We run outdoor high-voltage switchyards, where crews walk the rows to read gauges and look for hot joints.
We need a wheeled inspection robot that drives taught routes and does this alone, with a visible-light and a thermal camera.

1. Quantity: 150 robots a year.
2. Ground: gravel, paving and ramps up to 10°, with 80 mm clear under the body. Patrol speed is 1 m/s.
3. Room: at most 1,050 mm long, 600 mm wide and 1,300 mm high, with the cameras in any position. It must turn round on a path 1.1 m wide.
4. Handling: at most 120 kg. Crews lift it into a van by hand, so each lifting point must take 500 N.
5. View: aim at any bearing, and from 25° below level to 80° above. Allow 4 kg for each camera with its enclosure. It also works at night.
6. Power: 36 V, at most 1,200 W, and five hours of patrol on a charge.
7. Charging: it drives itself onto our docks. These have two sprung pads 48 mm apart and 285 mm above the ground. Their middle is 44 mm off the centre line, and they stand 100 mm out from the dock's face.
8. Service: crews change batteries in the yard. Nothing they lift out for this may weigh over 10 kg.
9. People: it must notice obstacles at both ends, stop on touch at patrol speed without pushing on, and have emergency stops that cut all motion. It must stay put on a ramp without power.
10. Weather: rain and dust to IP55.
11. Data: our 5.8 GHz yard radio.
12. Maker: a general machine builder with sheet-metal, welding, machining, coating and assembly shops. Its suppliers cover castings, forgings, extrusions, mouldings, springs, rubber, gears and electronics.

## Design

**Turning on gravel**

The 1.1 m path settles the steering. With steered wheels, a 380 mm wheelbase and 30° of lock, the rear axle's middle runs on a radius of 380 / tan 30° = 658 mm. That is already over half the path. Two driven wheels with castors would turn on the spot, but castors dig into gravel. I choose four driven wheels that steer by skidding.

Foam-filled 330 mm tyres can't go flat. The wheelbase is 380 and the track 430, so a turn drags the tyres sideways less than a long chassis would.

A tyre can't push harder than its grip. At a friction of 0.8 and 90 kg this is 0.8 × 90 × 9.81 / 4 × 0.165 = 29 N m a wheel. A 250 W servo motor of 0.8 N m behind a 45:1 reducer gives 0.8 × 45 × 0.9 = 32 N m, with 45 at peak. At the brief's 120 kg the same sum gives 39 N m, so a heavy robot turns on peak torque for a few seconds. At 3,000 rpm the wheel makes 67 rpm, or 1.15 m/s.

**What stands where**

The tub is 320 mm wide, which leaves 11 mm to each tyre. Its middle holds the battery, the heaviest load. The camera head stands over one axle, and a column with the navigation scanner and aerial near the other.

I could put the head on top of the column, where it would see all round. But an estimated 14 kg would then sit 407 mm higher, which lifts the centre of gravity by 14 × 407 / 90 = 63 mm. I keep it low. The column then hides part of the view, for which the robot has to turn its body.

The battery is two stacked modules of 36 V, 25 Ah and 9 kg. One pack of the same size would weigh 18 kg and stand 232 mm high, with only about 200 mm between the tub's rim and a level camera that stands over the bay. A module is 116 mm high and comes out under it.

**Wheel units**

Even a straight reducer would reach about 74 mm in from the tub's side, and the motor is another 116 long. In line, that is 190 mm in a half width of 160. The reducers are therefore right-angled, and the motors stand upright.

Skid loads should not reach the reducer. Each 42CrMo4 axle runs in two 6205 bearings, 28 mm apart, in a turned 6061 housing. The side grip of 177 N at 165 mm gives 29 N m, and the wheel's 221 N, 36.5 mm outboard of the outer bearing, gives 8. Together they load the inner bearing with 37 / 0.028 = 1.3 kN and the outer one with 1.55 kN, against a static rating near 7.8 kN.

Each motor has a spring-applied brake of 0.7 N m. Four of them hold 4 × 0.7 × 45 / 0.165 = 764 N at the ground, and 120 kg on 10° needs 204 N.

**Aiming the cameras**

The pan shaft stands fast in a cast pedestal, and the head turns round it on two opposed taper bearings. The tilt shaft crosses the head and carries one camera housing at each end, so the two nearly balance across the head. If both 4 kg loads sit 30 mm ahead of the axis, tilt needs 8 × 9.81 × 0.03 = 2.4 N m of its rated 12.

Each axis has a stepper, a 2:1 belt and a 50:1 worm. Pan at 60°/s turns its motor at 1,000 rpm. Its 8 N m asks for 8 / (100 × 0.4) = 0.2 N m there, if the train is 40% efficient. The motor holds 0.65 N m at standstill but gives less at speed, so this needs a test. A servo with a brake would be quicker, but the head only has to step from gauge to gauge. The worm's lead angle is 4.8°, so it should hold without power. Vibration can make such a worm creep, and that needs a test.

**Making 150 a year**

The tub, covers and column are mostly 5052 sheet in 1.9, 3.04 and 4.76 mm, laser-cut and bent, with no tooling to pay off. The head shell and camera tubes keep one section along their length, so they are 6063 extrusions. The pedestal is an A356 casting. Shafts, hubs and housings are turned, and the head's plates are milled. Motors, reducers, worm wheels, scanners, cameras and tyres are bought.

**Current, leads and water**

At full rating the motors give 1,000 W. If they are 85% efficient they draw 1,180 W, or 33 A, through a 40 A fuse. Everything else adds about 160 W through a 10 A fuse. Five hours from 1,800 Wh allows 360 W on average.

One lead climbs to the head through a slip ring and the hollow pan shaft, so pan has no end stop. Camera leads leave through the ends of the hollow tilt shaft. The column's supply and stop leads run inside it, while the aerial's lead and the scanner's network lead come down outside at its foot.

Tub decks close on 3 mm foam held at 2 mm by distance rings. Shafts have lip seals, and the camera windows have O-rings. The tub has a membrane vent and a one-way drain.

**Building and opening it**

The tub is welded and coated, then takes the axle units, drives, bumpers, floor units and gearmotors. Decks, towers and covers close it. The head is built open so that both worm meshes can be set, and the shell is then lowered on. Column and head plug into the decks before their plates are screwed down. Cut edges must be broken by hand before coating. Some like leads can be swapped, so the last test runs each axis and bumper singly.

For a battery change, four star knobs free the hatch. The sills and the lid below it are held by 14 screws and four pillars, so a change is slow. A camera slides half out on its sled before it is unplugged.

**Against the brief**

- Quantity: the processes suit 150 a year. The maker's shops and suppliers cover most of them, but who spins or presses the rim halves has to be settled.
- Ground: met. Clearance is 93 mm, under the drain plug, and speed 1.15 m/s. A 10° ramp takes 8.4 N m a wheel at 120 kg.
- Size: met. The cameras swing on a radius of about 270 mm, which makes the robot 540 wide and about 930 long. They pass the head-end bumper by some 19 mm. The aerial's tip is at 1,143.
- Turning: the room is met, in about 950 mm. At 103 kg a turn takes 33 N m a wheel, just over the rated 32, so the motors' heat in repeated turns is to be tested.
- Mass: to be weighed. The budget is 90 kg, but the parts may add up to about 103, still under 120.
- Lifting: to be tested. A handle sits 52 mm below the cover's lower screws, so 500 N upward pries at them. Its 327 N square to the slope puts 327 × 90 / 38 = 775 N on the lower row, or about 260 N on each of three M3 screws.
- Tilt: met, −30° to +90°, limited by the controller.
- Bearing: missed by the head alone. The column blocks each lens for about 25° of pan, below roughly 30° up. For a target there the controller turns the robot's body on the spot, which takes about 950 mm of the 1.1 m path.
- Camera load: met, 2.4 of 12 N m.
- Night: a three-LED lamp sits on the zoom camera's housing. Its reach is to be tested.
- Power: not yet shown, though a limit in the controller can hold it. With all four wheel motors at full rating the robot would draw about 1,340 W, so the controller caps what the drives draw at 1,000 W, which slows hard turns. With 160 W for everything else this makes 1,160 W, and the two further scanners asked for below would add 20. The 160 W is an estimate and only 20 W are left, so these loads must be measured and the cap set by them. Climbing a 10° ramp at 1 m/s and 120 kg takes far less: 204 / (0.9 × 0.85) = 267 W at the motors, before rolling drag. Five hours is to be tested.
- Dock: the fit is met. The contacts are 48 mm apart, 285 up and 44 off the centre line. They sit 74 mm behind the bumper's nose, so the 100 mm pads reach them first. Driving onto it unaided is to be tested.
- Battery lift: met, 9 kg. The change itself, with 14 screws and four pillars to undo and refit in the yard, is to be tried with a crew.
- Obstacles: missed for low objects, the rest to be tested. A scanner and five sonars watch each end, but the scanner looks out about 300 mm up at the head end and 780 mm up at the column end. Low objects can go unseen. Each end needs a further scanner, tilted down at the path, at about 10 W each; angle and range have to be worked out.
- Stop on touch: missed at patrol speed. Stopping from 1 m/s takes at least 1 / (2 × 0.8 × 9.81) = 64 mm on the level and 1 / (2 × (0.8 × cos 10° − sin 10°) × 9.81) = 83 mm down a 10° ramp, and the bumper edges give 8. If the centre of gravity lies midway between the axles and over 190 / 0.8 = 238 mm up, the robot tips before it slides, so its place must be worked out, and braking and travel set to suit. From 0.2 m/s, braking down the ramp takes 3.3 mm. This leaves 4.7 mm, or 23 ms, for the edge to switch and the drives to act, which a test must prove, or the speed must drop. The robot is held to 0.2 m/s while docking, off its route or near anything it senses. A low obstacle that it misses is hit at full speed. The edges also end nearly 60 mm inside the tyres' outer faces. Both bumpers need edges as wide as the tyres, with at least 83 mm of soft travel plus what the drives' delay and loose gravel add, and must still fit the dock, the 1.1 m path and the 1,050 mm allowed in length. The controller lets the robot drive only while the head faces along it, or the cameras could strike someone before the bumper does. Facing along it, they reach about 190 mm from the pan axis, and the bumper's nose is 251 mm off. The bumper then touches first, but these 61 mm are less than the 83 mm of stopping, so at patrol speed the cameras could still strike whoever it touched. The new bumper at the head end must therefore hold its nose at least 83 mm ahead of them, plus what the delay and loose gravel add.
- Emergency stop: two buttons in series cut the supply of all six motors and set the brakes. Function to be tested.
- Holding on a ramp: met, 764 N against 204.
- IP55: to be tested.
- Radio: the band is met, with a 5.8 GHz bridge and rod aerial. Which protocol the yard's radio uses must be asked of the buyer, and the range tested.

**Not yet for release**

The model that follows has neither the further scanners nor the wider, softer bumper edges. Its release waits for both, and then for the changed robot to pass the tests.

design.py (build123d, millimetres) builds the pieces and their assembly, and ends with product, the parts list, where each made piece names the folder of its shop programs. Its other words: bodies: what moves as one, the first standing still; joins: how the copies of a body hold; joints: a tree, each at 0 in the pose drawn; couples: gears, screws, belts and cables; rolls: how it runs on the floor; cables: drawn only; order: each copy with the way it comes from, and how far; show: about six seconds of the product at work; along: threaded on before the wire is fixed; yearly: how many are made in a year; spec: the ratings, loads, sizes and flows of such a product; drives: what moves each axis; tools: tool points with their payload; unit: two parts of one bought reducer or screw. Part 1 of 6:

FILE: design.py
"""Substation inspection robot: skid-steered chassis, pan-tilt head with two cameras, scanner column."""
import math
from functools import cache

from build123d import *


# Stock and standard sizes
THIN, MID, THICK, STEEL_T = 1.9, 3.04, 4.76, 2.66  # sheet gauges
PLATE_T, SPACER_T, SHIM_T = 7.94, 9.53, 1.21
BEND_R = {THIN: 2, MID: 4, THICK: 6, STEEL_T: 3}  # inside radius by gauge
GASKET_T, GASKET_GAP, GASKET_W = 1.5, 1.25, 5  # EPDM sheet, free and squeezed, and the width of a frame
FOAM_T, FOAM_GAP, SPACER_RING = 3, 2, (8, 4.3)  # closed-cell foam, free and squeezed down to its spacers
BONDED = {4: (7, 4.5, 1), 5: (9, 5.7, 1), 6: (11, 6.7, 1)}  # sealing washers under screws whose holes lead inside
PITCH = {3: 0.5, 4: 0.7, 5: 0.8, 6: 1, 8: 1.25, 12: 1.5, 16: 1.5, 24: 1.5}  # holes from M12 up take glands, sockets and plugs
CLEAR = {3: 3.4, 4: 4.5, 5: 5.5, 6: 6.6, 8: 9}
CAP_HEAD = {3: 5.5, 4: 7, 5: 8.5, 6: 10}  # ISO 4762
BUTTON_HEAD = {3: 5.7, 4: 7.6, 5: 9.5, 6: 10.5}  # ISO 7380
SUNK_HEAD = 2.24  # ISO 10642, times the thread
CLINCH = {4: (5.4, 7.9, 2), 5: (6.4, 8.7, 2), 6: (8.7, 11, 4)}  # shank, body, height
KEY, KEY_TIGHT = {5: (3, 2.3, 5), 6: (3.5, 2.8, 6), 8: (4, 3.3, 7)}, 0.02  # DIN 6885: depth in the shaft and in the hub, and height; P9 seats
LEAD_IN, MILL_R = 0.5, 8  # chamfer on seats; inside corner that the largest end mill leaves
TIGHT = {8: 0.006, 25: 0.01, 22: -0.01, 47: 0.03, 52: -0.01}  # bearings' k5 and k6 journals, and their seats: N7, or H7 where the ring slides in
SHEET_PLAY = 0.4  # on each side, between painted sheets that slide over each other

# Tub
TUB_X, TUB_Y, TUB_CORNER = 335, 160, 52  # half length, half width, corner cut
FLOOR_Z, WALL_TOP = 100, 362
SEAM_X, FLOOR_PLAY = -95, 0.2  # the wall is butt welded on its plain sides, and the floor is let into it
FLOOR_TOP, FRAME_TOP = FLOOR_Z + THICK, WALL_TOP + THICK
DECK_Z = FRAME_TOP + FOAM_GAP
DECK_TOP = DECK_Z + THIN
FRAME_RAIL, BAR_W = 22, 29  # top frame: rim and cross bar
SCREW_X, SCREW_Y = TUB_X - 10, TUB_Y - 10  # rows of screws on the frame
DECK_SCREWS = [(x, s * SCREW_Y) for x in (150, 210, 268) for s in (-1, 1)] + [(SCREW_X, y) for y in (-70, 0, 70)]
POST_AT = [(x, s * SCREW_Y) for s in (-1, 1) for x in (-90, 90)]
LID_SCREWS = [(0, -SCREW_Y), (0, SCREW_Y)]
BAR_SCREWS = [(s * 119, y) for s in (-1, 1) for y in (-105, -35, 35, 105)]  # beside the lid's ribs, they take the push of the battery's pads
RIB_X, LID_RIB = 84, (30, 18, 222)  # channels under the lid: width, height, length
POST_H = 25
DECK_GLAND_X, DECK_GLAND_D, DECK_GLAND_H, DECK_GLAND_PCD, SONAR_LEAD_D = 205, 20, 24, 8, 3  # its seal has a hole for each sonar's lead
VENT_Z, FLOOR_DRAIN = 335, (0, 140)  # the tub breathes under the cover's skirt, and drains beside the battery
DECK_SOCKETS = {"supply": (168, 0, 90), "network": (208, 42, 90), "aerial": (208, -42, -90)}  # x, y and turn of the plug
BATTERY_L, BATTERY_W, BATTERY_H, BATTERY_KEY = 210, 240, 116, 20  # two stacked modules, each lower than the room under the cameras; one corner is cut
GUIDE_W, GUIDE_PLAY, GUIDE_FLARE, GUIDE_SLOPE, GUIDE_AT = 20, 0.5, 5.5, (300, 332), (65, 75)  # welded in round a gauge, they funnel a module to its seat
BAY_X = BATTERY_L / 2 + GUIDE_PLAY + GUIDE_FLARE
PAD_L, PAD_T = 200, 21  # foam that holds the battery down
DUCT_X, DUCT_Y, DUCT_Z, DUCT_L, DUCT_H = -15, 126, 209, 230, 20  # cable trays behind the guides
CHARGE_PORT_Z, KEY_SWITCH_Z, SERVICE_Z = 296, 310, 262
STOP_Y, STOP_Z = -84, 230
PANEL_HOLE = 22.3  # IEC 60947-5-1
DOCK_Y, CONTACT_Z, CONTACT_Y, CONTACT_W, CONTACT_H = 44, 285, 24, 36, 54
BLOCK_W, BLOCK_H, BLOCK_T, BUSH_D, BUSH_L, CONTACT_SINK = 112, 70, 16, 14, 12, 2  # insulator of the dock contacts, which stay behind the pressed stop button
STEM_D, STEM_PLAY, STEM_THREAD, STEM_STUD, STEM_RELIEF, STEM_TAP = 10, 0.1, 6, 12, (4.6, 2), 13  # brass post behind a contact
STEM_RING, STEM_GROOVE, STEM_GROOVE_D = (7, 1.5), (-6, -4), 7.6  # its O-ring
BLOCK_SCREWS, BLOCK_TAP = [(x, y) for x in (-49, 49) for y in (-26, 26)], 11.5

# Wheels; along an axle, z runs outward from the tub's side
WHEEL_X, WHEELBASE, TYRE_D, TYRE_W, TRACK = -26, 380, 330, 88, 430
AXLE_X = (WHEEL_X - WHEELBASE / 2, WHEEL_X + WHEELBASE / 2)
AXLE_Z, RIM_MID = TYRE_D / 2, TRACK / 2 - TUB_Y
BEAD_D, RIM_D, RIM_W, RIM_LIP = 152.4, 180, 62, 7  # 6 inch two-part rim
RIM_PCD, HUB_PILOT, HUB_D, HUB_FLANGE = 96, 50, 114, 10
HUB_WINDOW_D, HUB_WINDOW_PCD, RIM_WASHER = 22, 76, (16, 8.4, 1.6)  # ISO 7089; the windows lighten the hub
HUB_Z, HUB_L, HUB_BORE = 40, 24, 20
AXLE_D, AXLE_COLLAR, AXLE_TAIL, AXLE_THREAD = 25, 30, 16, 12
AXLE_START, AXLE_STEP, AXLE_END, PIN_Z, PIN_D, PIN_L = -50, -20.5, 87, 82, 3, 20
HUB_WASHER = (30, 13, 6)  # DIN 7349
TAIL_KEY_Z, HUB_KEY_Z, KEY_L = -37, 51.5, 20
BARREL_D, BARREL_L, FLANGE_D, FLANGE_T, NOSE_D, NOSE_L = 80, 24, 124, 12, 60, 38  # axle housing
HOUSING_PCD, REDUCER_PCD, REDUCER_PILOT = 100, 70, 50  # 60 mm gearbox flange
WHEEL_BEARING = (25, 52, 15)  # 6205
INNER_BEARING_Z, OUTER_BEARING_Z, WHEEL_SEAL_Z = -17, 11, 30
FACE_RING, FACE_CORD, FACE_GROOVE = 112, 2.5, (3.175, 1.95)  # O-ring under the flange, its groove's width and depth
REDUCER_L, REDUCER_SIDE, MOTOR_TOP = 110, 60, 178
DRIVE_Z, DRIVE_SCREWS = 275, [(x, y) for x in (-49, 49) for y in (-30, 30)]

# Bumpers
BUMPER_REACH, BUMPER_Z, BUMPER_MID, WING_L, WING_ANGLE = 455, 145, 70, 134, 15  # reach: from the middle between the axles
BUMPER_ROOT, BUMPER_DROP, TIP_W, TIP_DROP = 102, 44, 24, 25
BUMPER_BOLTS, BUMPER_BOLT_Z, EDGE_GLAND_Z = (-92, -64, 64, 92), 131, 126
GUSSET_Y, GUSSET_SHORT, GUSSET_TOE = 78, 44, 5  # two webs under each plate, which end behind the edges' leads
EDGE_L, EDGE_H, EDGE_NOSE, EDGE_SCREW_X, EDGE_SCREW_Y = 126, 22, 8, -14, 42

# Covers: a pyramid with cut corners over each end, a hatch between
SKIRT_X, SKIRT_Y, SKIRT_Z, SKIRT_CORNER = 364, 197, 354, 66
CREST_X, CREST_Y, CREST_Z, CREST_CORNER = 284, 120, 443, 26
COVER_START = 128
SLOPE = math.degrees(math.atan2(CREST_Z - SKIRT_Z, SKIRT_Y - CREST_Y))
COVER_SCREWS = [(x, up) for x in (144, 183, 250) for up in (67, 105)]  # along the robot, and up the slope
COVER_SCREW_HOLE = 3.6  # ISO 273 coarse, drilled in one jig after bending
COVER_HOLE, COVER_HOLE_D = (220, 99), 18
FACET_HOLES = [(s * x, up) for x, up in ((75, 50), (38, 50), (35, 11)) for s in (-1, 1)]  # from the middle window of the end facet
FACET_SLOTS, FACET_SLOT, CORNER_HOLES = ((-64, -39), (64, -39)), (9, 4), ((-12, 35), (12, 35))
HANDLE_X, HANDLE_UP, HANDLE_PITCH, HANDLE_H, HANDLE_SEAT = 202, 15, 90, 26, 5
SONAR_Z, SONAR_Y, SONAR_D = 394, 70, 18
HORN_D, HORN_WALL, HORN_L = 38.1, 1.6, 24  # level tube behind each sonar's window
HORN_BEVEL = math.degrees(math.atan2(SKIRT_X - CREST_X, CREST_Z - SKIRT_Z))
SONAR_WALL_X, SONAR_WALL_Y, SONAR_WING, SONAR_TOP, SONAR_FOOT = 286, 97, 32, 410, 24
SONAR_SCREWS = [(270, -35), (270, 35)]
BRIDGE_END, BRIDGE_FOOT_Z, BRIDGE_SCREW_X, BRIDGE_SCREW_Z = 256, 338, (150, 240), 348
BRIDGE_WINDOW = [(245, 56), (170, 56), (170, 83), (135, 83), (135, 62), (145, 52)]  # one half; it opens under the plate's lead holes, so that the plugs pass
SHIM_SIZE = (114, 28)  # strip that fills the play between a tower's leg and the tub
HATCH_X, HATCH_Z, HATCH_LOW, HATCH_PAD, PAD_W = 115, 404, 351, 3, 30
KNOB_X, KNOB_UP = 78, 19
HATCH_PLUGS, HATCH_PLUG_Y = ((-68, 25), (-24, 20), (20, 25)), 132  # place and hole
HATCH_DRAINS, DRAIN_UP, HATCH_STUD = (-42, -21, 0, 21, 42), 5, (-107, -41)
TOP_Z = CREST_Z + PLATE_T
PLATE_SCREWS = [(x, s * 98) for x in (148, 180, 215, 247) for s in (-1, 1)]
LEAD_HOLE, LEAD_HOLE_D = (143, 74), 14
TIE_HOLES = [(136, s * y) for y in (85, 101) for s in (-1, 1)]
HEAD_PLATE_END, HEAD_PLATE_NOSE = 302, 62

# Column and scanners
COLUMN_FRONT, COLUMN_SEAM, COLUMN_BACK, COLUMN_Y = 147, 205, 257, 75
COLUMN_H, SHELF_H, FRONT_CUT, BACK_CUT, MAST_FRONT = 407, 201, 18, 11, 168
MAST_Y, MAST_GAP = COLUMN_Y - THIN - SHEET_PLAY, 1.2  # half width of mast and foot inside the cover, and the room under its cap
COLUMN_SCREW_X, COLUMN_SCREW_Z = 179, (28, 202, 376)
FOOT_BOLTS, FOOT_HOLE = [(x, y) for x in (184, 230) for y in (-42, 42)], (184, 0)
HIGH_STOP_X, HIGH_STOP_Z, MAST_WINDOW = 225, 150, (80, 60)  # second stop button, clear of the dock, and the hand hole to its nut
SCANNER_W, SCANNER_D, SCANNER_H, SCANNER_BODY, SCANNER_SLAB = 102, 105, 152, 88, 18  # LMS1xx outdoor housing, without its plugs
SCANNER_SCREWS, SCANNER_LEAD = [(y, z) for y in (-38, 38) for z in (20, 138)], (22, 60)  # in its back
SCANNER_NOTCH = (44, 131, 7)  # in each flank of its back plate: from, to, depth
HIGH_SCANNER_Z, LOW_SCANNER_Z = 217, 188  # above the adapter plate; above the ground
HOOD_BACK, HOOD_MID, HOOD_LOW, HOOD_TOP, HOOD_ROOF = 17, 66, -8, 170, 162  # from the scanner's back and bottom
HOOD_WINDOW, HOOD_SCREWS = (26, 74, 154), ((28, 22), (9, 143))
AERIAL_X, AERIAL_Z, AERIAL_H, AERIAL_LEDGE, AERIAL_SCREWS = 123, 92, 600, (44, 42, 36), ((-12, 66), (12, 66))
SOCKET_HOLE, NET_GLAND = 16.5, (-32, 45)  # for an N or M12 socket; place of the network lead's gland

# Head; z runs up from the underside of its body
PAN_X, PAN_POSE, TILT_POSE = -230, 8, 40
PEDESTAL_H, PEDESTAL_GAP, PEDESTAL_D, PEDESTAL_FLANGE, PEDESTAL_FOOT, PEDESTAL_PCD = 70, 3, 106, 140, 9, 122
PEDESTAL_BORE, WEB_TOP, WEB_T = 80, -33, 8
RIB_T, RIB_H, SOCKET_X, SOCKET_Z, BOSS_W = 5, 25, 61, -49, 26
DRAIN_D, BOSS_STOCK = 5, 2.5  # drain of the room under the head; stock on the socket's boss
DRAFT, CAST_R = 2, 2  # degrees on cast faces, and their blends
HEAD_Z = TOP_Z + PEDESTAL_H
HEAD_X, HEAD_Y, CROWN_Y, CROWN_Z, CROWN_R, SHELL_T = 83, 83, 17, 109, 86, 4
SIDE_T, BASE_T, TILT_Z = 10, 10, 112
RIDGE_Y, RIDGE_H, GREASE_X = 30, 2, 55  # flat rib along the crown, and the screw that closes the grease hole over the tilt wheel
BASE_PLAY, SKIRT_LEAD = 0.3, (1.5, 2.5)  # between base and shell, and the shell's lead-in
INSIDE_X, BASE_Y = HEAD_X - SIDE_T, HEAD_Y - SHELL_T - BASE_PLAY
PORT_ANGLES, PORT_R, BASE_SCREW_Y = (-30, 25, 80), 78.5, (-62, 0, 62)
PORT_D, PORT_BLEND = 13, 2.5  # ribs of the shell that take the side plates' screws
SHELL_CORD, SHELL_GROOVE, SHELL_LAND = 1.78, (2.381, 1.35), 1.8  # seal in each side plate: cord, groove's width and depth, its middle from the shell's inside
SKIRT_CORD, SKIRT_GROOVE, SKIRT_CORD_Z = 4, 2.4, 5.5  # sponge seal in each long edge of the base: cord, groove's depth and height
DOWEL_D, DOWEL_L, DOWEL_Y, DOWEL_FIT = 4, 12, 31, 0.02  # tight in the base and sliding in the side plates
MODULE, WHEEL_TEETH, WORM_D, WORM_L, BACKLASH = 1.5, 50, 18, 28, 0.03  # worm sets, 50:1
HELIX = math.degrees(math.asin(MODULE / WORM_D))
WHEEL_R = MODULE * WHEEL_TEETH / 2 / math.cos(math.radians(HELIX))
WORM_LEAD, WORM_CENTRES = 2 * math.pi * WHEEL_R / WHEEL_TEETH, WHEEL_R + WORM_D / 2
WHEEL_FACE, WHEEL_HUB_D, WHEEL_HUB_L, WORM_Z = 12, 38, 6, 23
WORM_NECK, WORM_END, WORM_BEARING = 12, 57, (8, 22, 7)  # 608
CHEEK_X, CHEEK_T, CHEEK_H, BLOCK_FOOT, BLOCK_Y, BLOCK_TOP = 28, (9, 18), 42, 8, (-16, 22), 94  # worm block
BLOCK_BOLTS = [(x, y) for x in (-17, 17) for y in (-5, 13)]
THRUST_D, THRUST_L, THRUST_NOSE, THRUST_KEY, THRUST_TAP, THRUST_BORE = 24, 15, 4, 8, 7.5, 19  # plug that takes up the worm's end play
MESH_HOLE = 6.2  # the play round the block's M5 screws sets the mesh
MESH_RING, MESH_SINK = (9, 5.2, 1), (10.5, 6.2)  # DIN 7603 sealing ring, which covers that hole wherever the screw stands, and its counterbore
BELT_PITCH, BELT_W, PULLEY_TEETH, BELT_CENTRES, MOTOR_Y = 3, 9, (16, 32), 48.9, 2  # HTD 3M, 171 long
PULLEY_X, PULLEY_HUB = 39, 7
STEPPER_SIDE, STEPPER_L, STEPPER_PITCH, STEPPER_PILOT = 42.3, 60, 31, 22  # NEMA 17
SHAFT_D, SHAFT_COLLAR, SHAFT_BORE = 25, 30, 14
WHEEL_KEY, HUB_KEY = (8, 16), (6, 14)  # width and length: DIN 6885 for the stock wheels' 25 bore; the tilt hubs are slotted to suit theirs
TAB_WASHER, TAB_W, TAB_R, TAB_COUNT, TAB_ANGLE, TAB_SLOT = (42, 32, 1.25), 4.8, 10.5, 13, 25, (6, 2.5)  # DIN 5406, MB5; width and depth of its slot in the shaft
PAN_BEARING, PAN_CUP, PAN_CONE_D, PAN_WEB = (25, 47, 15), 11.5, 29, 6  # 32005
PAN_SLEEVE_D, PAN_FLANGE_D, PAN_FLANGE_T, PAN_SLEEVE_Z, PAN_PCD = 56, 76, 5, (-23, 18), 66
SHAFT_FLANGE_D, SHAFT_FLANGE_T, SHAFT_PCD, SHAFT_PILOT, PAN_TOP = 66, 8, 54, 20, 59
SLIP_PCD, WIRE_TUBE_D, WIRE_TUBE_WALL = 35, 12.7, 1.6  # 22 mm capsule slip ring
RING_D, RING_L, READER_H, READER_SCREWS = 52, 10, 18, ((35, -9), (35, 9))  # encoders
BRIDGE_Z, BRIDGE_ARM, BRIDGE_TIP, BRIDGE_LEG, BRIDGE_W, BRIDGE_R, BRIDGE_TURN = 59, (61, 66), -11, (46, 54), 26, 5, 225  # reader bracket
BRIDGE_TOE, TOE_T, TOE_SCREWS, TOE_DOWELS = 76, 10, ((63, -7), (63, 7)), ((51, 0), (71, 0))  # its foot
TILT_BEARING, TILT_SEAL, BOSS_D, BOSS_H = (25, 47, 12), (25, 40, 7), 56, 11  # 6005
TILT_BAR, TILT_END, TILT_END_D, TILT_BORE, TILT_SLOT = 31.75, 111, 24, 14, (30, 12)
TILT_NOSE_D, TILT_NOSE_L, RUN_OUT_D, RUN_OUT_W, DIMPLE = 20, 8, 30, 3, (1.6, 2.2)  # shaft's nose, run-out of the hub's keyway, pilot of a dimple
HUB_RING, HUB_GROOVE, HUB_GROOVE_D = (17, 1.5), (106, 108), 17.6  # O-ring on the nose, which passes clear through the keyed bore
WAVE_D, WAVE_T, WAVE_H = (26.4, 31.6), 0.6, 1.6  # spring washer that preloads the tilt bearings, as fitted
HEAD_BOARD, HEAD_BOARD_Z, HEAD_BOARD_POST, POST_D = (130, 58), 49, 6, 7
TILT_HUB_D, TILT_HUB_T, TILT_HUB_PILOT, TILT_HUB_SCREWS = 56, 8, 36, [(x, y) for x in (-20, 20) for y in (-10, 10)]

# Camera housings; z runs forward along the lens, from the tilt axis
LENS_X, LENS_RISE = 158, 6
TUBE_X, TUBE_TOP, TUBE_R, TUBE_KNEE, TUBE_KEEL, TUBE_LOW, TUBE_WALL = 66, 66, 60, -31, 38, -70, 4
TUBE_REAR, VISOR_Z, VISOR_ANGLE, VISOR_WALL = -112, 147, 10, 2.8
TUBE_SCREWS = [(s * x, y) for x, y in ((52, 23), (45, -42)) for s in (-1, 1)]
FACE_Z, FACE_T, WINDOW_D, GLASS_D, GLASS_T, WINDOW_SEAT = 128, 10, 77, 84, 3, 4.15
FACE_PLAY, EDGE_CORD, EDGE_GROOVE = 0.25, 2, (2.6, 1.35)  # round the front plate: play, O-ring, its groove's width and depth
CLAMP_D, CLAMP_PCD = 100, 92
CAP_T, CAP_LIP, CAP_GLAND_Y, SLED_TAP = 12, 2.5, 34, 8
CAP_Z = TUBE_REAR - GASKET_GAP
SLED_Y, SLED_W, SLED_FRONT, SLED_LIP = -32, 95, 95, (64, 26)
TRACK_X, TRACK_WALL, TRACK_PLAY = 43, 3, 0.3  # grooves of the extrusion in which both edges of the sled run
MOUTH_RELIEF = 0.6  # the visor is wider by this ahead of the front plate, so that the O-ring meets only a chamfer
SLED_SCREWS, CAMERA_SCREWS = ((-20, -48), (20, -48)), [(x, z) for x in (-20, 20) for z in (5, 55)]
IRIS_D, GERMANIUM_D, GERMANIUM_T = 44, 50, 2
SLEEVE_D, HEATER_D, MOUNT_FLANGE, MOUNT_PCD = 72, 54, (70, 2.5), 63
LAMP_D, LAMP_FRONT, LAMP_L, LAMP_BORE, LAMP_DEEP, LAMP_WEB, LAMP_ROOM, LAMP_FLAT = 57, 135, 96, 46, 17, 10, 40, 1
LAMP_Y = TUBE_TOP + THICK + LAMP_D / 2 - LAMP_FLAT
LED_R, LAMP_BOARD_D, LAMP_SCREW_R = 11.5, 44, 17.5
RAIL_Z, RAIL_W, RAIL_TUBE_Z, RAIL_LAMP_Z = (-22, 105), 26, (-14, 2), (55, 92)

# Electrics on the tub's floor: x, y and turn of each unit, and its screws
CONVERTER_AT, CONVERTER_SCREWS = ((-152, -76, 90), (-152, 76, 90)), ((-44, 0), (44, 0))
IMU_AT, IMU_SCREWS = (-152, 0, 90), ((-18, 0), (18, 0))
CONTACTOR_AT, CHOPPER_AT, POWER_SCREWS = (-282, 96, 0), (-282, -96, 0), ((-26, 0), (26, 0))
RESISTOR_AT, RESISTOR_SCREWS = (-213, 0, 90), ((-19.85, -10.7), (19.85, 10.7))  # the holes of a 50 W aluminium case
STANDBY_AT, FUSE_Z, DIODE_Z = (160, 0, 90), 338, 296  # the fuses and the charge diodes are on the walls of the battery bay
MAIN_BOARD, MAIN_BOARD_AT, MAIN_BOARD_POST = (140, 68), (-282, 0, 90), 10
PLUG_PITCH, PLUG_ROWS = 15, {-24: ("release", "stop button", "near drives", "supply", "inertial unit", "head", "sonars", "trunk"),
                             24: ("computer", "low scanner", "high scanner", "batteries", "far drives", "contactor", "head edges", "column edges")}
CHASSIS_PLUGS = {name: (PLUG_PITCH * (k - (len(row) - 1) / 2), y) for y, row in PLUG_ROWS.items() for k, name in enumerate(row)}
HEAD_PLUGS = {name: (x, 21) for name, x in {"tilt motor": -49, "switch": -33, "zoom camera": -18, "thermal core": -6, "pan encoder": 6, "supply": 21, "tilt encoder": 35, "pan motor": 49}.items()}
HEAD_SWITCH_AT = (-56, 122)  # on the encoder plate
RACK_X, RACK_Y, RACK_H, BUFFER_H, BUFFER_SPACER = (206, 306), 104, 150, 15, (10, 4.3, 6)
BUFFER_AT = [(x, y) for x in (222, 292) for y in (-92, 92)]
COMPUTER_X, COMPUTER_SCREWS = 261, [(x, y) for x in (-74, 74) for y in (-35, 35)]
NET_Y, NET_Z, NET_SCREWS = 42, 110, ((-33, 0), (33, 0))

UP, DOWN = (Align.CENTER, Align.CENTER, Align.MIN), (Align.CENTER, Align.CENTER, Align.MAX)
FLIP = Rot(180, 0, 0)


# ---------------------------------------------------------------- Features that many pieces share

def frame(origin, normal, x_dir):
    return Location(Plane(origin=origin, x_dir=x_dir, z_dir=normal))


def spots(place, points, z=0):
    return [place * Pos(x, y, z) for x, y in points]


def behind(places, depth):
    """The same places seen from the other side of a wall of that depth."""
    return [place * Pos(0, 0, -depth) * FLIP for place in places]


def circle_of(diameter, count, start=0):
    turns = [math.radians(start + 360 * k / count) for k in range(count)]
    return [(diameter / 2 * math.cos(a), diameter / 2 * math.sin(a)) for a in turns]


def corners_of(size, inset_by):
    return [(i * (size[0] / 2 - inset_by), j * (size[1] / 2 - inset_by)) for i in (-1, 1) for j in (-1, 1)]


def inset(points, by, closed=False):
    """A polyline moved to its left, with mitred corners."""
    ends = list(zip(points, points[1:] + points[:1] if closed else points[1:]))
    lefts = [Vector(a[1] - b[1], b[0] - a[0]).normalized() for a, b in ends]
    pairs = zip(lefts[-1:] + lefts[:-1], lefts) if closed else zip(lefts[:1] + lefts, lefts + lefts[-1:])
    moves = [(m + n) * (by / (1 + m.dot(n))) for m, n in pairs]
    return [(p[0] + m.X, p[1] + m.Y) for p, m in zip(points, moves)]


def outline(points, radius=0):
    """A polygon; a third number at a corner is its radius."""
    with BuildSketch() as shape:
        Polygon(*[p[:2] for p in points], align=None)
        for p in points:
            if r := p[2] if len(p) > 2 else radius:
                fillet(shape.vertices().sort_by_distance(p[:2])[0], r)
    return shape.sketch


def bent(points, t):
    """Section of a bent sheet: the corners of one face, with the metal on its left."""
    lefts = [(b[0] - a[0]) * (c[1] - b[1]) > (b[1] - a[1]) * (c[0] - b[0]) for a, b, c in zip(points, points[1:], points[2:])]
    near = [0, *[BEND_R[t] + t * left for left in lefts], 0]
    far = [0, *[BEND_R[t] + t * (not left) for left in lefts], 0]
    return outline([(*p, r) for p, r in zip(points, near)] + [(*p, r) for p, r in zip(inset(points, t), far)][::-1])


def prism(sketch, start, end, plane=Plane.XY, mode=Mode.ADD):
    extrude(plane.offset(start) * sketch, amount=end - start, dir=plane.z_dir, mode=mode)


def flange(a, b, height, t):
    """Folds a flange up from the edge a-b of a flat that lies on z = 0, to the left of that edge."""
    along, reach = Vector(b) - Vector(a), BEND_R[t] + t
    plane = Plane(origin=a, x_dir=along.cross(Vector(0, 0, 1)), z_dir=-along)
    prism(bent([(-1, 0), (reach, 0), (reach, height)], t), -along.length, 0, plane)


def turned(profile):
    """Revolves (radius, z) corners about z."""
    revolve(Plane.XZ * outline(profile), axis=Axis.Z)


def broken(profile):
    """A profile in which a third number at a corner has become a chamfer of that size."""
    points = []
    for before, p, after in zip(profile[-1:] + profile[:-1], profile, profile[1:] + profile[:1]):
        steps = [(Vector(q[:2]) - Vector(p[:2])).normalized() * p[2] for q in (before, after)] if len(p) > 2 else [Vector()]
        points += [(p[0] + s.X, p[1] + s.Y) for s in steps]
    return points


def disc(d, start, end, at=(Location(),), mode=Mode.ADD):
    with Locations(*[place * Pos(0, 0, start) for place in at]):
        Cylinder(d / 2, end - start, align=UP, mode=mode)


def block(length, width, start, end, at=((0, 0),), mode=Mode.ADD):
    with Locations(*[(x, y, start) for x, y in at]):
        Box(length, width, end - start, align=UP, mode=mode)


def bore(places, d, depth):
    """Holes that run into the metal against each place's z."""
    disc(d, -depth, 0, places, Mode.SUBTRACT)


def blind_tap(places, d, depth):
    bore(places, d, depth)
    bore(places, d - PITCH[d], depth + 2 * PITCH[d])


def countersink(places, d, depth):
    bore(places, CLEAR[d], depth)
    with Locations(*places):
        Cone(d / 2, SUNK_HEAD * d / 2, (SUNK_HEAD - 1) * d / 2, align=DOWN, mode=Mode.SUBTRACT)


def counterbore(places, d, depth):
    bore(places, CLEAR[d], depth)
    bore(places, CAP_HEAD[d] + 1, d + 0.2)


def seat_for(bearing):
    return bearing[1] - TIGHT[bearing[1]]


def journal_for(bearing):
    return bearing[0] + TIGHT[bearing[0]]


def key_seat(shaft_d, z, width, length):
    """Where a key lies in a shaft along z, on the shaft's +x side."""
    return frame((shaft_d / 2 - KEY[width][0], 0, z), (1, 0, 0), (0, 0, 1)), width, length


def cut_key_seat(place, width, length):
    with BuildSketch(mode=Mode.PRIVATE) as slot:
        SlotOverall(length, width - KEY_TIGHT)
    prism(slot.sketch, 0, width, Plane(place), Mode.SUBTRACT)


def cut_keyway(bore_d, width, start, end):
    reach = bore_d / 2 + KEY[width][1]
    block(reach, width, start, end, [(reach / 2, 0)], Mode.SUBTRACT)


def octagon(x, y, cut):
    return [(x - cut, -y), (x, cut - y), (x, y - cut), (x - cut, y), (cut - x, y), (-x, y - cut), (-x, cut - y), (cut - x, -y)]


def half_octagon(start, x, y, cut):
    return [(start, -y), *octagon(x, y, cut)[:4], (start, y)]


def rounded_rectangle(length, width, radius, at=(0, 0)):
    return outline([(at[0] + i * length / 2, at[1] + j * width / 2) for i, j in ((-1, -1), (1, -1), (1, 1), (-1, 1))], radius)


# ---------------------------------------------------------------- Places that holes and fasteners share

ENDS = (Rot(0, 0, 180), Location())  # head end, column end
SIDE_WALL = {s: frame((0, s * TUB_Y, 0), (0, s, 0), (-s, 0, 0)) for s in (-1, 1)}
END_WALL = {s: frame((s * TUB_X, 0, 0), (s, 0, 0), (0, s, 0)) for s in (-1, 1)}
CORNER_WALL = frame((TUB_X - TUB_CORNER / 2, TUB_CORNER / 2 - TUB_Y, 0), (1, -1, 0), (1, 1, 0))
EDGE_GLANDS = [frame((s * (TUB_X - TUB_CORNER / 2), TUB_Y - TUB_CORNER / 2, EDGE_GLAND_Z), (s, 1, 0), (0, 0, 1)) for s in (-1, 1)]
TUB_VENT = Pos(0, 0, VENT_Z - EDGE_GLAND_Z) * EDGE_GLANDS[1]
AXLES = [SIDE_WALL[s] * Pos(-s * x, AXLE_Z) for s in (-1, 1) for x in AXLE_X]
SERVO_DRIVES = behind([axle * Pos(0, DRIVE_Z - AXLE_Z) for axle in AXLES], THICK)
FUSES = behind([SIDE_WALL[s] * Pos(0, FUSE_Z) for s in (-1, 1)], THICK)  # main fuse, charge fuse
CHARGE_DIODES = Pos(0, 0, DIODE_Z - FUSE_Z) * FUSES[1]
HOUSING_HOLES = [spots(axle, circle_of(HOUSING_PCD, 6)) for axle in AXLES]
BRIDGE_SCREWS = [spots(SIDE_WALL[s], [(-s * end * x, BRIDGE_SCREW_Z) for x in BRIDGE_SCREW_X]) for end in (-1, 1) for s in (-1, 1)]
CHARGE_PORT = SIDE_WALL[-1] * Pos(WHEEL_X, CHARGE_PORT_Z)
KEY_SWITCH, SERVICE_SOCKET = spots(CORNER_WALL, [(0, KEY_SWITCH_Z), (0, SERVICE_Z)])
STOP_BUTTON, CONTACT_BLOCK = spots(END_WALL[1], [(STOP_Y, STOP_Z), (DOCK_Y, CONTACT_Z)])
CONTACTS = [(-CONTACT_Y, 0), (CONTACT_Y, 0)]
LOW_SCANNER = END_WALL[-1] * Pos(0, LOW_SCANNER_Z)
BUMPER_HOLES = {s: spots(END_WALL[s], [(y, BUMPER_BOLT_Z) for y in BUMPER_BOLTS]) for s in (-1, 1)}
COLUMN = Pos(0, 0, TOP_Z)
MAST_FACE = frame((COLUMN_SEAM, 0, HIGH_SCANNER_Z), (1, 0, 0), (0, 1, 0))
COLUMN_FACE = frame((COLUMN_FRONT, 0, 0), (-1, 0, 0), (0, -1, 0))
HIGH_STOP = frame((HIGH_STOP_X, COLUMN_Y, HIGH_STOP_Z), (0, 1, 0), (0, 0, 1))
COLUMN_SCREWS = [frame((COLUMN_SCREW_X, s * COLUMN_Y, z), (0, s, 0), (1, 0, 0)) for s in (-1, 1) for z in COLUMN_SCREW_Z]
SLOPES = [Rot(0, 0, turn) * Pos(0, -SKIRT_Y, SKIRT_Z) * Rot(SLOPE, 0, 0) for turn in (0, 180)]  # near and far, y up the slope
COVER_SCREW_AT = [p for slope, s in zip(SLOPES, (1, -1)) for p in spots(slope, [(s * x, up) for x, up in COVER_SCREWS])]
HANDLES = [slope * Pos(s * HANDLE_X, HANDLE_UP) for slope, s in zip(SLOPES, (1, -1))]
HANDLE_FEET = [(-HANDLE_PITCH / 2, 0), (HANDLE_PITCH / 2, 0)]
KNOBS = [(-KNOB_X, KNOB_UP), (KNOB_X, KNOB_UP)]


def on_floor(x, y, turn=0):
    return Pos(x, y, FLOOR_TOP) * Rot(0, 0, turn)


def on_deck(name):
    x, y, turn = DECK_SOCKETS[name]
    return Pos(x, y, DECK_TOP) * Rot(0, 0, turn)


def battery_corners(by=0):
    """A module's plan, that much larger all round."""
    x, y = BATTERY_L / 2, BATTERY_W / 2
    return inset([(-x, -y), (x, -y), (x, y - BATTERY_KEY), (x - BATTERY_KEY, y), (-x, y)], -by, True)


def battery_guides():
    """Two on each side, x outward; the one across the cut corner stops a module that is turned round."""
    x, y = BATTERY_L / 2, BATTERY_W / 2
    sides = [Rot(0, 0, 90 * k) * Pos((x, y)[k % 2], s * GUIDE_AT[1 - k % 2]) for k in range(4) for s in (-1, 1)]
    return [place * Pos(GUIDE_PLAY, 0) for place in (*sides, Pos(x - BATTERY_KEY / 2, y - BATTERY_KEY / 2) * Rot(0, 0, 45))]


def slope_y(z, depth=0):
    """Half width of the covers at height z, at that depth under their outer face."""
    return SKIRT_Y - (z - SKIRT_Z) / math.tan(math.radians(SLOPE)) - depth / math.sin(math.radians(SLOPE))


def cover_ring(z):
    rise = (z - SKIRT_Z) / (CREST_Z - SKIRT_Z)
    sizes = [a + (b - a) * rise for a, b in ((SKIRT_X, CREST_X), (SKIRT_Y, CREST_Y), (SKIRT_CORNER, CREST_CORNER))]
    return [Vector(x, y, z) for x, y in half_octagon(COVER_START, *sizes)]


def sonar_windows():
    """The five holes in the end and corner facets of a cover."""
    ring, crest, windows = cover_ring(SONAR_Z + MID * math.sin(math.radians(HORN_BEVEL))), cover_ring(CREST_Z), []
    for k, offsets in ((1, [0]), (2, [-SONAR_Y, 0, SONAR_Y]), (3, [0])):
        along = ring[k + 1] - ring[k]
        windows += spots(frame(ring[k] + along / 2, along.cross(crest[k] - ring[k]), along), [(u, 0) for u in offsets])
    return windows


def sonar_places():
    corner = sonar_windows()[-1].position
    back = (corner.X + corner.Y - SONAR_WALL_X - SONAR_WALL_Y) / 2
    wings = [frame((corner.X - back, s * (corner.Y - back), SONAR_Z), (1, s, 0), (0, 0, 1)) for s in (-1, 1)]
    return wings + [frame((SONAR_WALL_X, y, SONAR_Z), (1, 0, 0), (0, 0, 1)) for y in (-SONAR_Y, 0, SONAR_Y)]


# ---------------------------------------------------------------- Tub

FLOOR_UNITS = {"24 V converter": (CONVERTER_AT[0], CONVERTER_SCREWS), "12 V converter": (CONVERTER_AT[1], CONVERTER_SCREWS), "Inertial unit": (IMU_AT, IMU_SCREWS),
               "Contactor": (CONTACTOR_AT, POWER_SCREWS), "Brake chopper": (CHOPPER_AT, POWER_SCREWS), "Standby battery": (STANDBY_AT, CONVERTER_SCREWS)}
WALL_UNITS = [("Servo drive", drive, DRIVE_SCREWS) for drive in SERVO_DRIVES] + [
    (name, unit, POWER_SCREWS) for name, unit in zip(("Main fuse", "Charge fuse", "Charge diodes"), (*FUSES, CHARGE_DIODES))]


@cache
def make_tub_floor():
    with BuildPart() as floor:
        prism(outline(inset(octagon(TUB_X, TUB_Y, TUB_CORNER), THICK + FLOOR_PLAY, True), BEND_R[THICK] - FLOOR_PLAY), FLOOR_Z, FLOOR_TOP)
        bore([p for at, screws in FLOOR_UNITS.values() for p in spots(on_floor(*at), screws)] + [on_floor(*at) for at in BUFFER_AT], 4, THICK)
        bore(spots(on_floor(*MAIN_BOARD_AT), corners_of(MAIN_BOARD, 6)) + spots(on_floor(*RESISTOR_AT), RESISTOR_SCREWS), 3, THICK)
        bore([on_floor(*FLOOR_DRAIN)], 12, THICK)
    return floor.part


def on_wall(end, places):
    """Those of the places that lie on that end's side of the seams."""
    return [p for p in places if (p.position.X - SEAM_X) * end > 0]


def tub_wall(end):
    """One end of the tub's wall, from seam to seam, so that no weld lies under a gasket or flange."""
    path = [(end * x, end * y) for x, y in half_octagon(end * SEAM_X, TUB_X, TUB_Y, TUB_CORNER)]
    with BuildPart() as wall:
        prism(bent(path, THICK), FLOOR_Z, WALL_TOP)
        bore(on_wall(end, AXLES), BARREL_D + 0.4, THICK)
        bore(on_wall(end, sum(HOUSING_HOLES, [])) + BUMPER_HOLES[end], CLINCH[6][0], THICK)
        bore(on_wall(end, [p for _, unit, screws in WALL_UNITS for p in spots(unit, screws)]), CLEAR[4], THICK)
        bore(on_wall(end, sum(BRIDGE_SCREWS, [])), CLINCH[5][0], THICK)
        bore(on_wall(end, [*EDGE_GLANDS, TUB_VENT]), 12, THICK)
        if end < 0:
            bore(spots(LOW_SCANNER, SCANNER_SCREWS), CLEAR[5], THICK)
            bore([LOW_SCANNER * Pos(*SCANNER_LEAD)], LEAD_HOLE_D, THICK)
        else:
            bore(spots(CONTACT_BLOCK, BLOCK_SCREWS), CLEAR[4], THICK)
            bore(spots(CONTACT_BLOCK, CONTACTS), BUSH_D + 0.5, THICK)
            bore([CHARGE_PORT], 36.4, THICK)
            bore([KEY_SWITCH, STOP_BUTTON], PANEL_HOLE, THICK)
            bore([SERVICE_SOCKET], 16, THICK)
    return wall.part


@cache
def make_head_tub_wall():
    return tub_wall(-1)


@cache
def make_column_tub_wall():
    return tub_wall(1)


FRAME_SCREWS = [(s * x, y) for s in (-1, 1) for x, y in DECK_SCREWS] + POST_AT + LID_SCREWS + BAR_SCREWS


def frame_sketch(hole_d):
    bay = half_octagon(BAY_X + BAR_W, TUB_X - FRAME_RAIL, TUB_Y - FRAME_RAIL, TUB_CORNER - 0.8 * FRAME_RAIL)
    with BuildSketch() as sketch:
        add(outline(octagon(TUB_X, TUB_Y, TUB_CORNER), BEND_R[THICK] + THICK))
        add(outline(battery_corners(GUIDE_PLAY + GUIDE_FLARE), 6), mode=Mode.SUBTRACT)
        with Locations(*ENDS):
            add(outline(bay, 6), mode=Mode.SUBTRACT)
        with Locations(*FRAME_SCREWS):
            Circle(hole_d / 2, mode=Mode.SUBTRACT)
    return sketch.sketch


@cache
def make_top_frame():
    with BuildPart() as top:
        prism(frame_sketch(4), 0, THICK)
    return top.part


@cache
def make_deck_gasket():
    with BuildPart() as gasket:
        prism(frame_sketch(SPACER_RING[0] + 0.4), 0, FOAM_T)
    return gasket.part


def panel_gasket(length, width, middle, screws, d):
    """A narrow frame, with a pad round each screw."""
    with BuildSketch() as window:
        with Locations(middle):
            Rectangle(length - 2 * GASKET_W, width - 2 * GASKET_W)
        for x, y in screws:
            ways = [math.copysign(1, a - b) for a, b in zip((x, y), middle)]
            with Locations((x + ways[0] * (length / 4 - 1.5 * d), y + ways[1] * (width / 4 - 1.5 * d))):
                Rectangle(length / 2, width / 2, mode=Mode.SUBTRACT)
        fillet(window.vertices(), 2)
    with BuildPart() as gasket:
        prism(rounded_rectangle(length, width, 6, middle), 0, GASKET_T)
        prism(window.sketch, 0, GASKET_T, mode=Mode.SUBTRACT)
        bore(spots(Location(), screws, GASKET_T), CLEAR[d], GASKET_T)
    return gasket.part


@cache
def make_scanner_gasket():
    """It runs inside the notches of the scanner's back plate, with an ear round each screw."""
    with BuildPart() as gasket:
        add(panel_gasket(SCANNER_W - 2 * SCANNER_NOTCH[2], SCANNER_H, (0, SCANNER_H / 2), SCANNER_SCREWS, 5))
        disc(CLEAR[5] + 2 * GASKET_W - 1, 0, GASKET_T, spots(Location(), SCANNER_SCREWS))
        bore(spots(Location(), SCANNER_SCREWS, GASKET_T), CLEAR[5], GASKET_T)
    return gasket.part


@cache
def make_block_gasket():
    return panel_gasket(BLOCK_W, BLOCK_H, (0, 0), BLOCK_SCREWS, 4)


@cache
def make_cable_tray():
    with BuildPart() as tray:
        prism(bent([(DUCT_Y, DUCT_H), (DUCT_Y, 0), (TUB_Y - THICK, 0)], THIN), -DUCT_L / 2, DUCT_L / 2, Plane.YZ)
    return tray.part


@cache
def make_battery_guide():
    with BuildPart() as guide:
        prism(bent([(GUIDE_FLARE, WALL_TOP), (GUIDE_FLARE, GUIDE_SLOPE[1]), (0, GUIDE_SLOPE[0]), (0, FLOOR_TOP)], THICK), -GUIDE_W / 2, GUIDE_W / 2, Plane.XZ)
    return guide.part


def end_deck(sockets):
    corners = half_octagon(COVER_START, TUB_X, TUB_Y, TUB_CORNER)
    with BuildPart() as deck:
        prism(outline([(*corners[0], 2), *corners[1:5], (*corners[5], 2)], BEND_R[THICK] + THICK), -THIN, 0)
        bore(spots(Location(), DECK_SCREWS), CLEAR[4], THIN)
        bore(spots(Location(), SONAR_SCREWS), CLINCH[4][0], THIN)
        bore([Pos(DECK_GLAND_X, 0)], DECK_GLAND_D + 0.3, THIN)
        bore([Pos(*DECK_SOCKETS[name][:2]) for name in sockets], SOCKET_HOLE, THIN)
    return deck.part


@cache
def make_head_deck():
    return end_deck(["supply"])


@cache
def make_column_deck():
    return end_deck(DECK_SOCKETS)


@cache
def make_battery_lid():
    with BuildPart() as lid:
        prism(rounded_rectangle(2 * COVER_START - 3, 2 * TUB_Y, 3), -THIN, 0)
        bore(spots(Location(), POST_AT + LID_SCREWS + BAR_SCREWS), CLEAR[4], THIN)
    return lid.part


@cache
def make_lid_rib():
    width, height, length = LID_RIB
    with BuildPart() as rib:
        prism(bent([(width / 2, 0), (width / 2, height), (-width / 2, height), (-width / 2, 0)], THIN), -length / 2, length / 2, Plane.XZ)
    return rib.part


@cache
def make_battery_pad():
    with BuildPart() as pad:
        prism(rounded_rectangle(LID_RIB[0], PAD_L, 8), -PAD_T, 0)
    return pad.part


RACK = Pos(0, 0, FLOOR_TOP + BUFFER_SPACER[2] + BUFFER_H)
COMPUTER = Pos(COMPUTER_X, 0, MID) * Rot(0, 0, 90)
NET_UNITS = [frame((RACK_X[0] + MID, y, NET_Z), (1, 0, 0), (0, 1, 0)) for y in (-NET_Y, NET_Y)]
RACK_NUTS = spots(COMPUTER, COMPUTER_SCREWS) + [p for unit in NET_UNITS for p in spots(unit, NET_SCREWS)]


@cache
def make_computer_rack():
    with BuildPart() as rack:
        prism(bent([(RACK_X[0], RACK_H), (RACK_X[0], 0), (RACK_X[1], 0)], MID), -RACK_Y, RACK_Y, Plane.XZ)
        bore(spots(Location(), BUFFER_AT, MID), CLEAR[4], MID)
        bore(RACK_NUTS, CLINCH[4][0], MID)
    return rack.part


@cache
def make_contact_block():
    with BuildPart() as insulator:
        prism(rounded_rectangle(BLOCK_W, BLOCK_H, 6), 0, BLOCK_T)
        disc(BUSH_D, -BUSH_L, 0, spots(Location(), CONTACTS))
        for at in CONTACTS:
            prism(rounded_rectangle(CONTACT_W + 0.4, CONTACT_H + 0.4, 5.2, at), BLOCK_T - CONTACT_SINK, BLOCK_T, mode=Mode.SUBTRACT)
        bore(spots(Location(), CONTACTS, BLOCK_T), STEM_D, BLOCK_T + BUSH_L)
        blind_tap(spots(FLIP, BLOCK_SCREWS), 4, BLOCK_TAP)
    return insulator.part


@cache
def make_dock_contact():
    with BuildPart() as contact:
        prism(rounded_rectangle(CONTACT_W, CONTACT_H, 5), -THICK, 0)
        countersink([Location()], 5, THICK)
    return contact.part


STEM_FACE = Pos(0, 0, BLOCK_T - CONTACT_SINK)


def contact_post_profile():
    """Plate and lug are clamped to its two ends, so that no contact pressure passes through the insulator."""
    stem, front, tip = (STEM_D - STEM_PLAY) / 2, STEM_FACE.position.Z, -BUSH_L - STEM_STUD
    stud, neck, run_out = STEM_THREAD / 2, STEM_RELIEF[0] / 2, -BUSH_L - STEM_RELIEF[1]
    relief = [(stud, run_out), (neck, run_out), (neck, -BUSH_L)]
    groove = [(stem, STEM_GROOVE[0]), *[(STEM_GROOVE_D / 2, z) for z in STEM_GROOVE], (stem, STEM_GROOVE[1])]
    return broken([(0, tip), (stud, tip, 0.6), *relief, (stem, -BUSH_L, 0.3), *groove, (stem, front, 0.3), (0, front)])


@cache
def make_contact_post():
    with BuildPart() as post:
        turned(contact_post_profile())
        blind_tap([STEM_FACE], 5, STEM_TAP)
    return post.part


# ---------------------------------------------------------------- Bumpers; they are drawn upside down, x outward from the tub's end

def bumper_front(end):
    return BUMPER_REACH + end * WHEEL_X - TUB_X - EDGE_NOSE

def bumper_wings(end):
    return [Pos(bumper_front(end), s * BUMPER_MID) * Rot(0, 0, s * WING_ANGLE) for s in (-1, 1)]


def safety_edges(end):
    wing_mid = WING_L + BEND_R[STEEL_T] - EDGE_L / 2
    return [Pos(bumper_front(end), 0, STEEL_T)] + [wing * Pos(0, s * wing_mid, STEEL_T) for wing, s in zip(bumper_wings(end), (-1, 1))]


def tip_screws(end):
    return [edge * frame((EDGE_SCREW_X, s * (EDGE_L / 2 + STEEL_T), EDGE_H / 2 + 1), (0, s, 0), (1, 0, 0)) for edge, s in zip(safety_edges(end)[1:], (-1, 1))]


EDGE_SCREWS = [(EDGE_SCREW_X, -EDGE_SCREW_Y), (EDGE_SCREW_X, EDGE_SCREW_Y)]
BUMPER_SCREWS = [frame((STEEL_T, y, BUMPER_Z - BUMPER_BOLT_Z), (1, 0, 0), (0, 1, 0)) for y in BUMPER_BOLTS]


def bumper(end):
    front, root = bumper_front(end), BEND_R[STEEL_T] + STEEL_T
    outer, inner = [tuple((bumper_wings(end)[1] * Pos(x, WING_L)).position)[:2] for x in (0, -TIP_W)]
    half = [(front, BUMPER_MID, 20), outer, inner, (inner[0], 162, 8), (inner[0] - 14, 138, 8), (root, TUB_Y - TUB_CORNER)]
    with BuildPart() as plate:
        prism(outline(half + [(p[0], -p[1], *p[2:]) for p in half[::-1]]), 0, STEEL_T)
        flange((root, BUMPER_ROOT), (root, -BUMPER_ROOT), BUMPER_DROP, STEEL_T)
        flange(outer, inner, TIP_DROP, STEEL_T)
        flange((inner[0], -inner[1]), (outer[0], -outer[1]), TIP_DROP, STEEL_T)
        bore(BUMPER_SCREWS, CLEAR[6], STEEL_T)
        bore([p for edge in safety_edges(end) for p in spots(edge, EDGE_SCREWS)] + tip_screws(end), CLEAR[4], STEEL_T)
    return plate.part


@cache
def make_head_bumper():
    return bumper(-1)


@cache
def make_column_bumper():
    return bumper(1)


def gusset(end):
    toe, bend = bumper_front(end) - GUSSET_SHORT, BEND_R[STEEL_T] + STEEL_T
    corners = [(bend, STEEL_T), (toe, STEEL_T), (toe, STEEL_T + GUSSET_TOE), (STEEL_T + GUSSET_TOE, BUMPER_DROP), (STEEL_T, BUMPER_DROP), (STEEL_T, bend)]
    with BuildPart() as web:
        prism(outline(corners), -STEEL_T / 2, STEEL_T / 2)
    return web.part


@cache
def make_head_gusset():
    return gusset(-1)


@cache
def make_column_gusset():
    return gusset(1)


# ---------------------------------------------------------------- Wheel units

def axle_housing_profile():
    seat, clip = seat_for(WHEEL_BEARING) / 2, OUTER_BEARING_Z + WHEEL_BEARING[2]
    outside = [(BARREL_D / 2, -BARREL_L, 1), (BARREL_D / 2, 0), (FLANGE_D / 2, 0, LEAD_IN), (FLANGE_D / 2, FLANGE_T, 1), (NOSE_D / 2, FLANGE_T), (NOSE_D / 2, NOSE_L, LEAD_IN)]
    groove = [(seat, clip + 2.15), (27.5, clip + 2.15), (27.5, clip), (seat, clip)]  # DIN 472, 52
    inside = [(seat, INNER_BEARING_Z), (seat - 3, INNER_BEARING_Z), (seat - 3, 3.2 - BARREL_L), (REDUCER_PILOT / 2 + 0.02, 3.2 - BARREL_L), (REDUCER_PILOT / 2 + 0.02, -BARREL_L, LEAD_IN)]
    return broken(outside + [(seat, NOSE_L, 1)] + groove + inside)


@cache
def make_axle_housing():
    with BuildPart() as housing:
        turned(axle_housing_profile())
        with BuildSketch():
            Circle((FACE_RING + FACE_CORD + FACE_GROOVE[0]) / 2)
            Circle((FACE_RING + FACE_CORD - FACE_GROOVE[0]) / 2, mode=Mode.SUBTRACT)
        extrude(amount=FACE_GROOVE[1], mode=Mode.SUBTRACT)
        bore(spots(Location(), circle_of(HOUSING_PCD, 6), FLANGE_T), CLEAR[6], FLANGE_T)
        bore(spots(Location(), circle_of(REDUCER_PCD, 4, 45), FLANGE_T), CLEAR[5], FLANGE_T + BARREL_L)
    return housing.part


def bearing_spacer_profile():
    """Between the inner rings."""
    hole, outer, length = AXLE_D / 2 + 0.1, AXLE_COLLAR / 2 + 0.5, OUTER_BEARING_Z - INNER_BEARING_Z - WHEEL_BEARING[2]
    return broken([(outer, 0, LEAD_IN), (outer, length, LEAD_IN), (hole, length, LEAD_IN), (hole, 0)])


@cache
def make_bearing_spacer():
    with BuildPart() as spacer:
        turned(bearing_spacer_profile())
    return spacer.part


AXLE_KEYS = (key_seat(AXLE_TAIL, TAIL_KEY_Z, 5, KEY_L), key_seat(HUB_BORE, HUB_KEY_Z, 6, KEY_L))
PIN_HOLE = frame((0, AXLE_THREAD / 2, PIN_Z), (0, 1, 0), (1, 0, 0))


def axle_profile():
    tail, seat, hub, shoulder, neck = AXLE_TAIL / 2 - 0.01, journal_for(WHEEL_BEARING) / 2, HUB_BORE / 2 - 0.01, OUTER_BEARING_Z + WHEEL_BEARING[2], HUB_Z + HUB_L - 1
    groove = [(seat, INNER_BEARING_Z - 1.3), (11.95, INNER_BEARING_Z - 1.3), (11.95, INNER_BEARING_Z), (seat, INNER_BEARING_Z)]  # DIN 471, 25
    relief = [(4.7, neck), (4.7, neck + 3), (AXLE_THREAD / 2, neck + 3)]
    return broken([(0, AXLE_START), (tail, AXLE_START, 1), (tail, AXLE_STEP), (seat, AXLE_STEP, LEAD_IN), *groove, (seat, shoulder), (AXLE_COLLAR / 2, shoulder),
                   (AXLE_COLLAR / 2, HUB_Z, 1), (hub, HUB_Z), (hub, neck, LEAD_IN), *relief, (AXLE_THREAD / 2, AXLE_END, 1.2), (0, AXLE_END)])


@cache
def make_axle():
    with BuildPart() as axle:
        turned(axle_profile())
        for seat in AXLE_KEYS:
            cut_key_seat(*seat)
        bore([PIN_HOLE], PIN_D, AXLE_THREAD)
    return axle.part


def wheel_hub_profile():
    face, end = RIM_MID - THIN, HUB_Z + HUB_L
    return broken([(HUB_BORE / 2, HUB_Z, LEAD_IN), (18, HUB_Z), (18, face - HUB_FLANGE), (HUB_D / 2, face - HUB_FLANGE, 1), (HUB_D / 2, face, LEAD_IN),
                   (HUB_PILOT / 2, face), (HUB_PILOT / 2, end, 1), (HUB_BORE / 2, end, LEAD_IN)])


@cache
def make_wheel_hub():
    with BuildPart() as hub:
        turned(wheel_hub_profile())
        cut_keyway(HUB_BORE, 6, HUB_Z, HUB_Z + HUB_L)
        bore(spots(Location(), circle_of(RIM_PCD, 6), RIM_MID - THIN), 8, HUB_FLANGE)
        bore(spots(Location(), circle_of(HUB_WINDOW_PCD, 6, 30), RIM_MID - THIN), HUB_WINDOW_D, HUB_FLANGE)
    return hub.part


def rim_line():
    """The tyre's side of a rim half: disc, bead seat, flange and lip, with the radius at each corner."""
    return [(HUB_PILOT / 2 + 0.25, 0, 0), (BEAD_D / 2, 0, 8), (BEAD_D / 2, RIM_W / 2, 4), (RIM_D / 2 - RIM_LIP + 1, RIM_W / 2, 6), (RIM_D / 2 + 0.5, RIM_W / 2 + 3, 0)]


def rim_inside():
    line = rim_line()
    return [(*p, r) for p, r in zip(inset([p[:2] for p in line], THIN), (0, line[1][2] - THIN, line[2][2] + THIN, line[3][2] - THIN, 0))]


@cache
def make_rim_half():
    with BuildPart() as rim:
        turned(rim_line() + rim_inside()[::-1])
        bore(spots(Location(), circle_of(RIM_PCD, 6), THIN), CLEAR[8], THIN)
    return rim.part


# ---------------------------------------------------------------- Towers, covers and hatch

def bridge_path():
    wall = TUB_Y + SHIM_T + MID
    knee = SKIRT_Z + (slope_y(SKIRT_Z, MID) - wall) * math.tan(math.radians(SLOPE))
    half = [(wall, BRIDGE_FOOT_Z), (wall, knee), (slope_y(CREST_Z, MID), CREST_Z)]
    return half + [(-y, z) for y, z in half[::-1]]


@cache
def make_tower_bridge():
    with BuildPart() as bridge:
        prism(bent(bridge_path(), MID), COVER_START + MID, BRIDGE_END, Plane.YZ)
        prism(outline(BRIDGE_WINDOW + [(x, -y) for x, y in BRIDGE_WINDOW[::-1]], 6), CREST_Z - MID, CREST_Z, mode=Mode.SUBTRACT)
        bore(spots(Location(), PLATE_SCREWS, CREST_Z), CLINCH[5][0], MID)
        bore([p * Pos(0, 0, SHIM_T + MID) for p in BRIDGE_SCREWS[2] + BRIDGE_SCREWS[3]], CLEAR[5], MID)
        bore([p * Pos(0, 0, -MID) for p in COVER_SCREW_AT], 3, MID)
    return bridge.part


@cache
def make_tower_bulkhead():
    path = bridge_path()
    with BuildPart() as bulkhead:
        prism(outline([(path[0][0], DECK_TOP, 0), *path[1:5], (path[5][0], DECK_TOP, 0)], BEND_R[MID] + MID), COVER_START, COVER_START + MID, Plane.YZ)
    return bulkhead.part


@cache
def make_tower_shim():
    half = (BRIDGE_SCREW_X[1] - BRIDGE_SCREW_X[0]) / 2
    with BuildPart() as shim:
        prism(rounded_rectangle(*SHIM_SIZE, 5), 0, SHIM_T)
        bore(spots(Location(), [(-half, 0), (half, 0)], SHIM_T), CLEAR[6], SHIM_T)
    return shim.part


@cache
def make_sonar_bracket():
    run = SONAR_WING / math.sqrt(2)
    path = [(SONAR_WALL_X - run, -SONAR_WALL_Y - run), (SONAR_WALL_X, -SONAR_WALL_Y), (SONAR_WALL_X, SONAR_WALL_Y), (SONAR_WALL_X - run, SONAR_WALL_Y + run)]
    knee = DECK_TOP + BEND_R[THIN] + THIN
    with BuildPart() as bracket:
        prism(bent(path, THIN), knee, SONAR_TOP)
        prism(bent([(SONAR_WALL_X - SONAR_FOOT, DECK_TOP), (SONAR_WALL_X, DECK_TOP), (SONAR_WALL_X, knee + 1)], THIN), 15 - SONAR_WALL_Y, SONAR_WALL_Y - 15, Plane.XZ)
        bore(sonar_places(), SONAR_D + 0.4, THIN)
        bore(spots(Location(), SONAR_SCREWS, DECK_TOP + THIN), CLEAR[4], THIN)
    return bracket.part
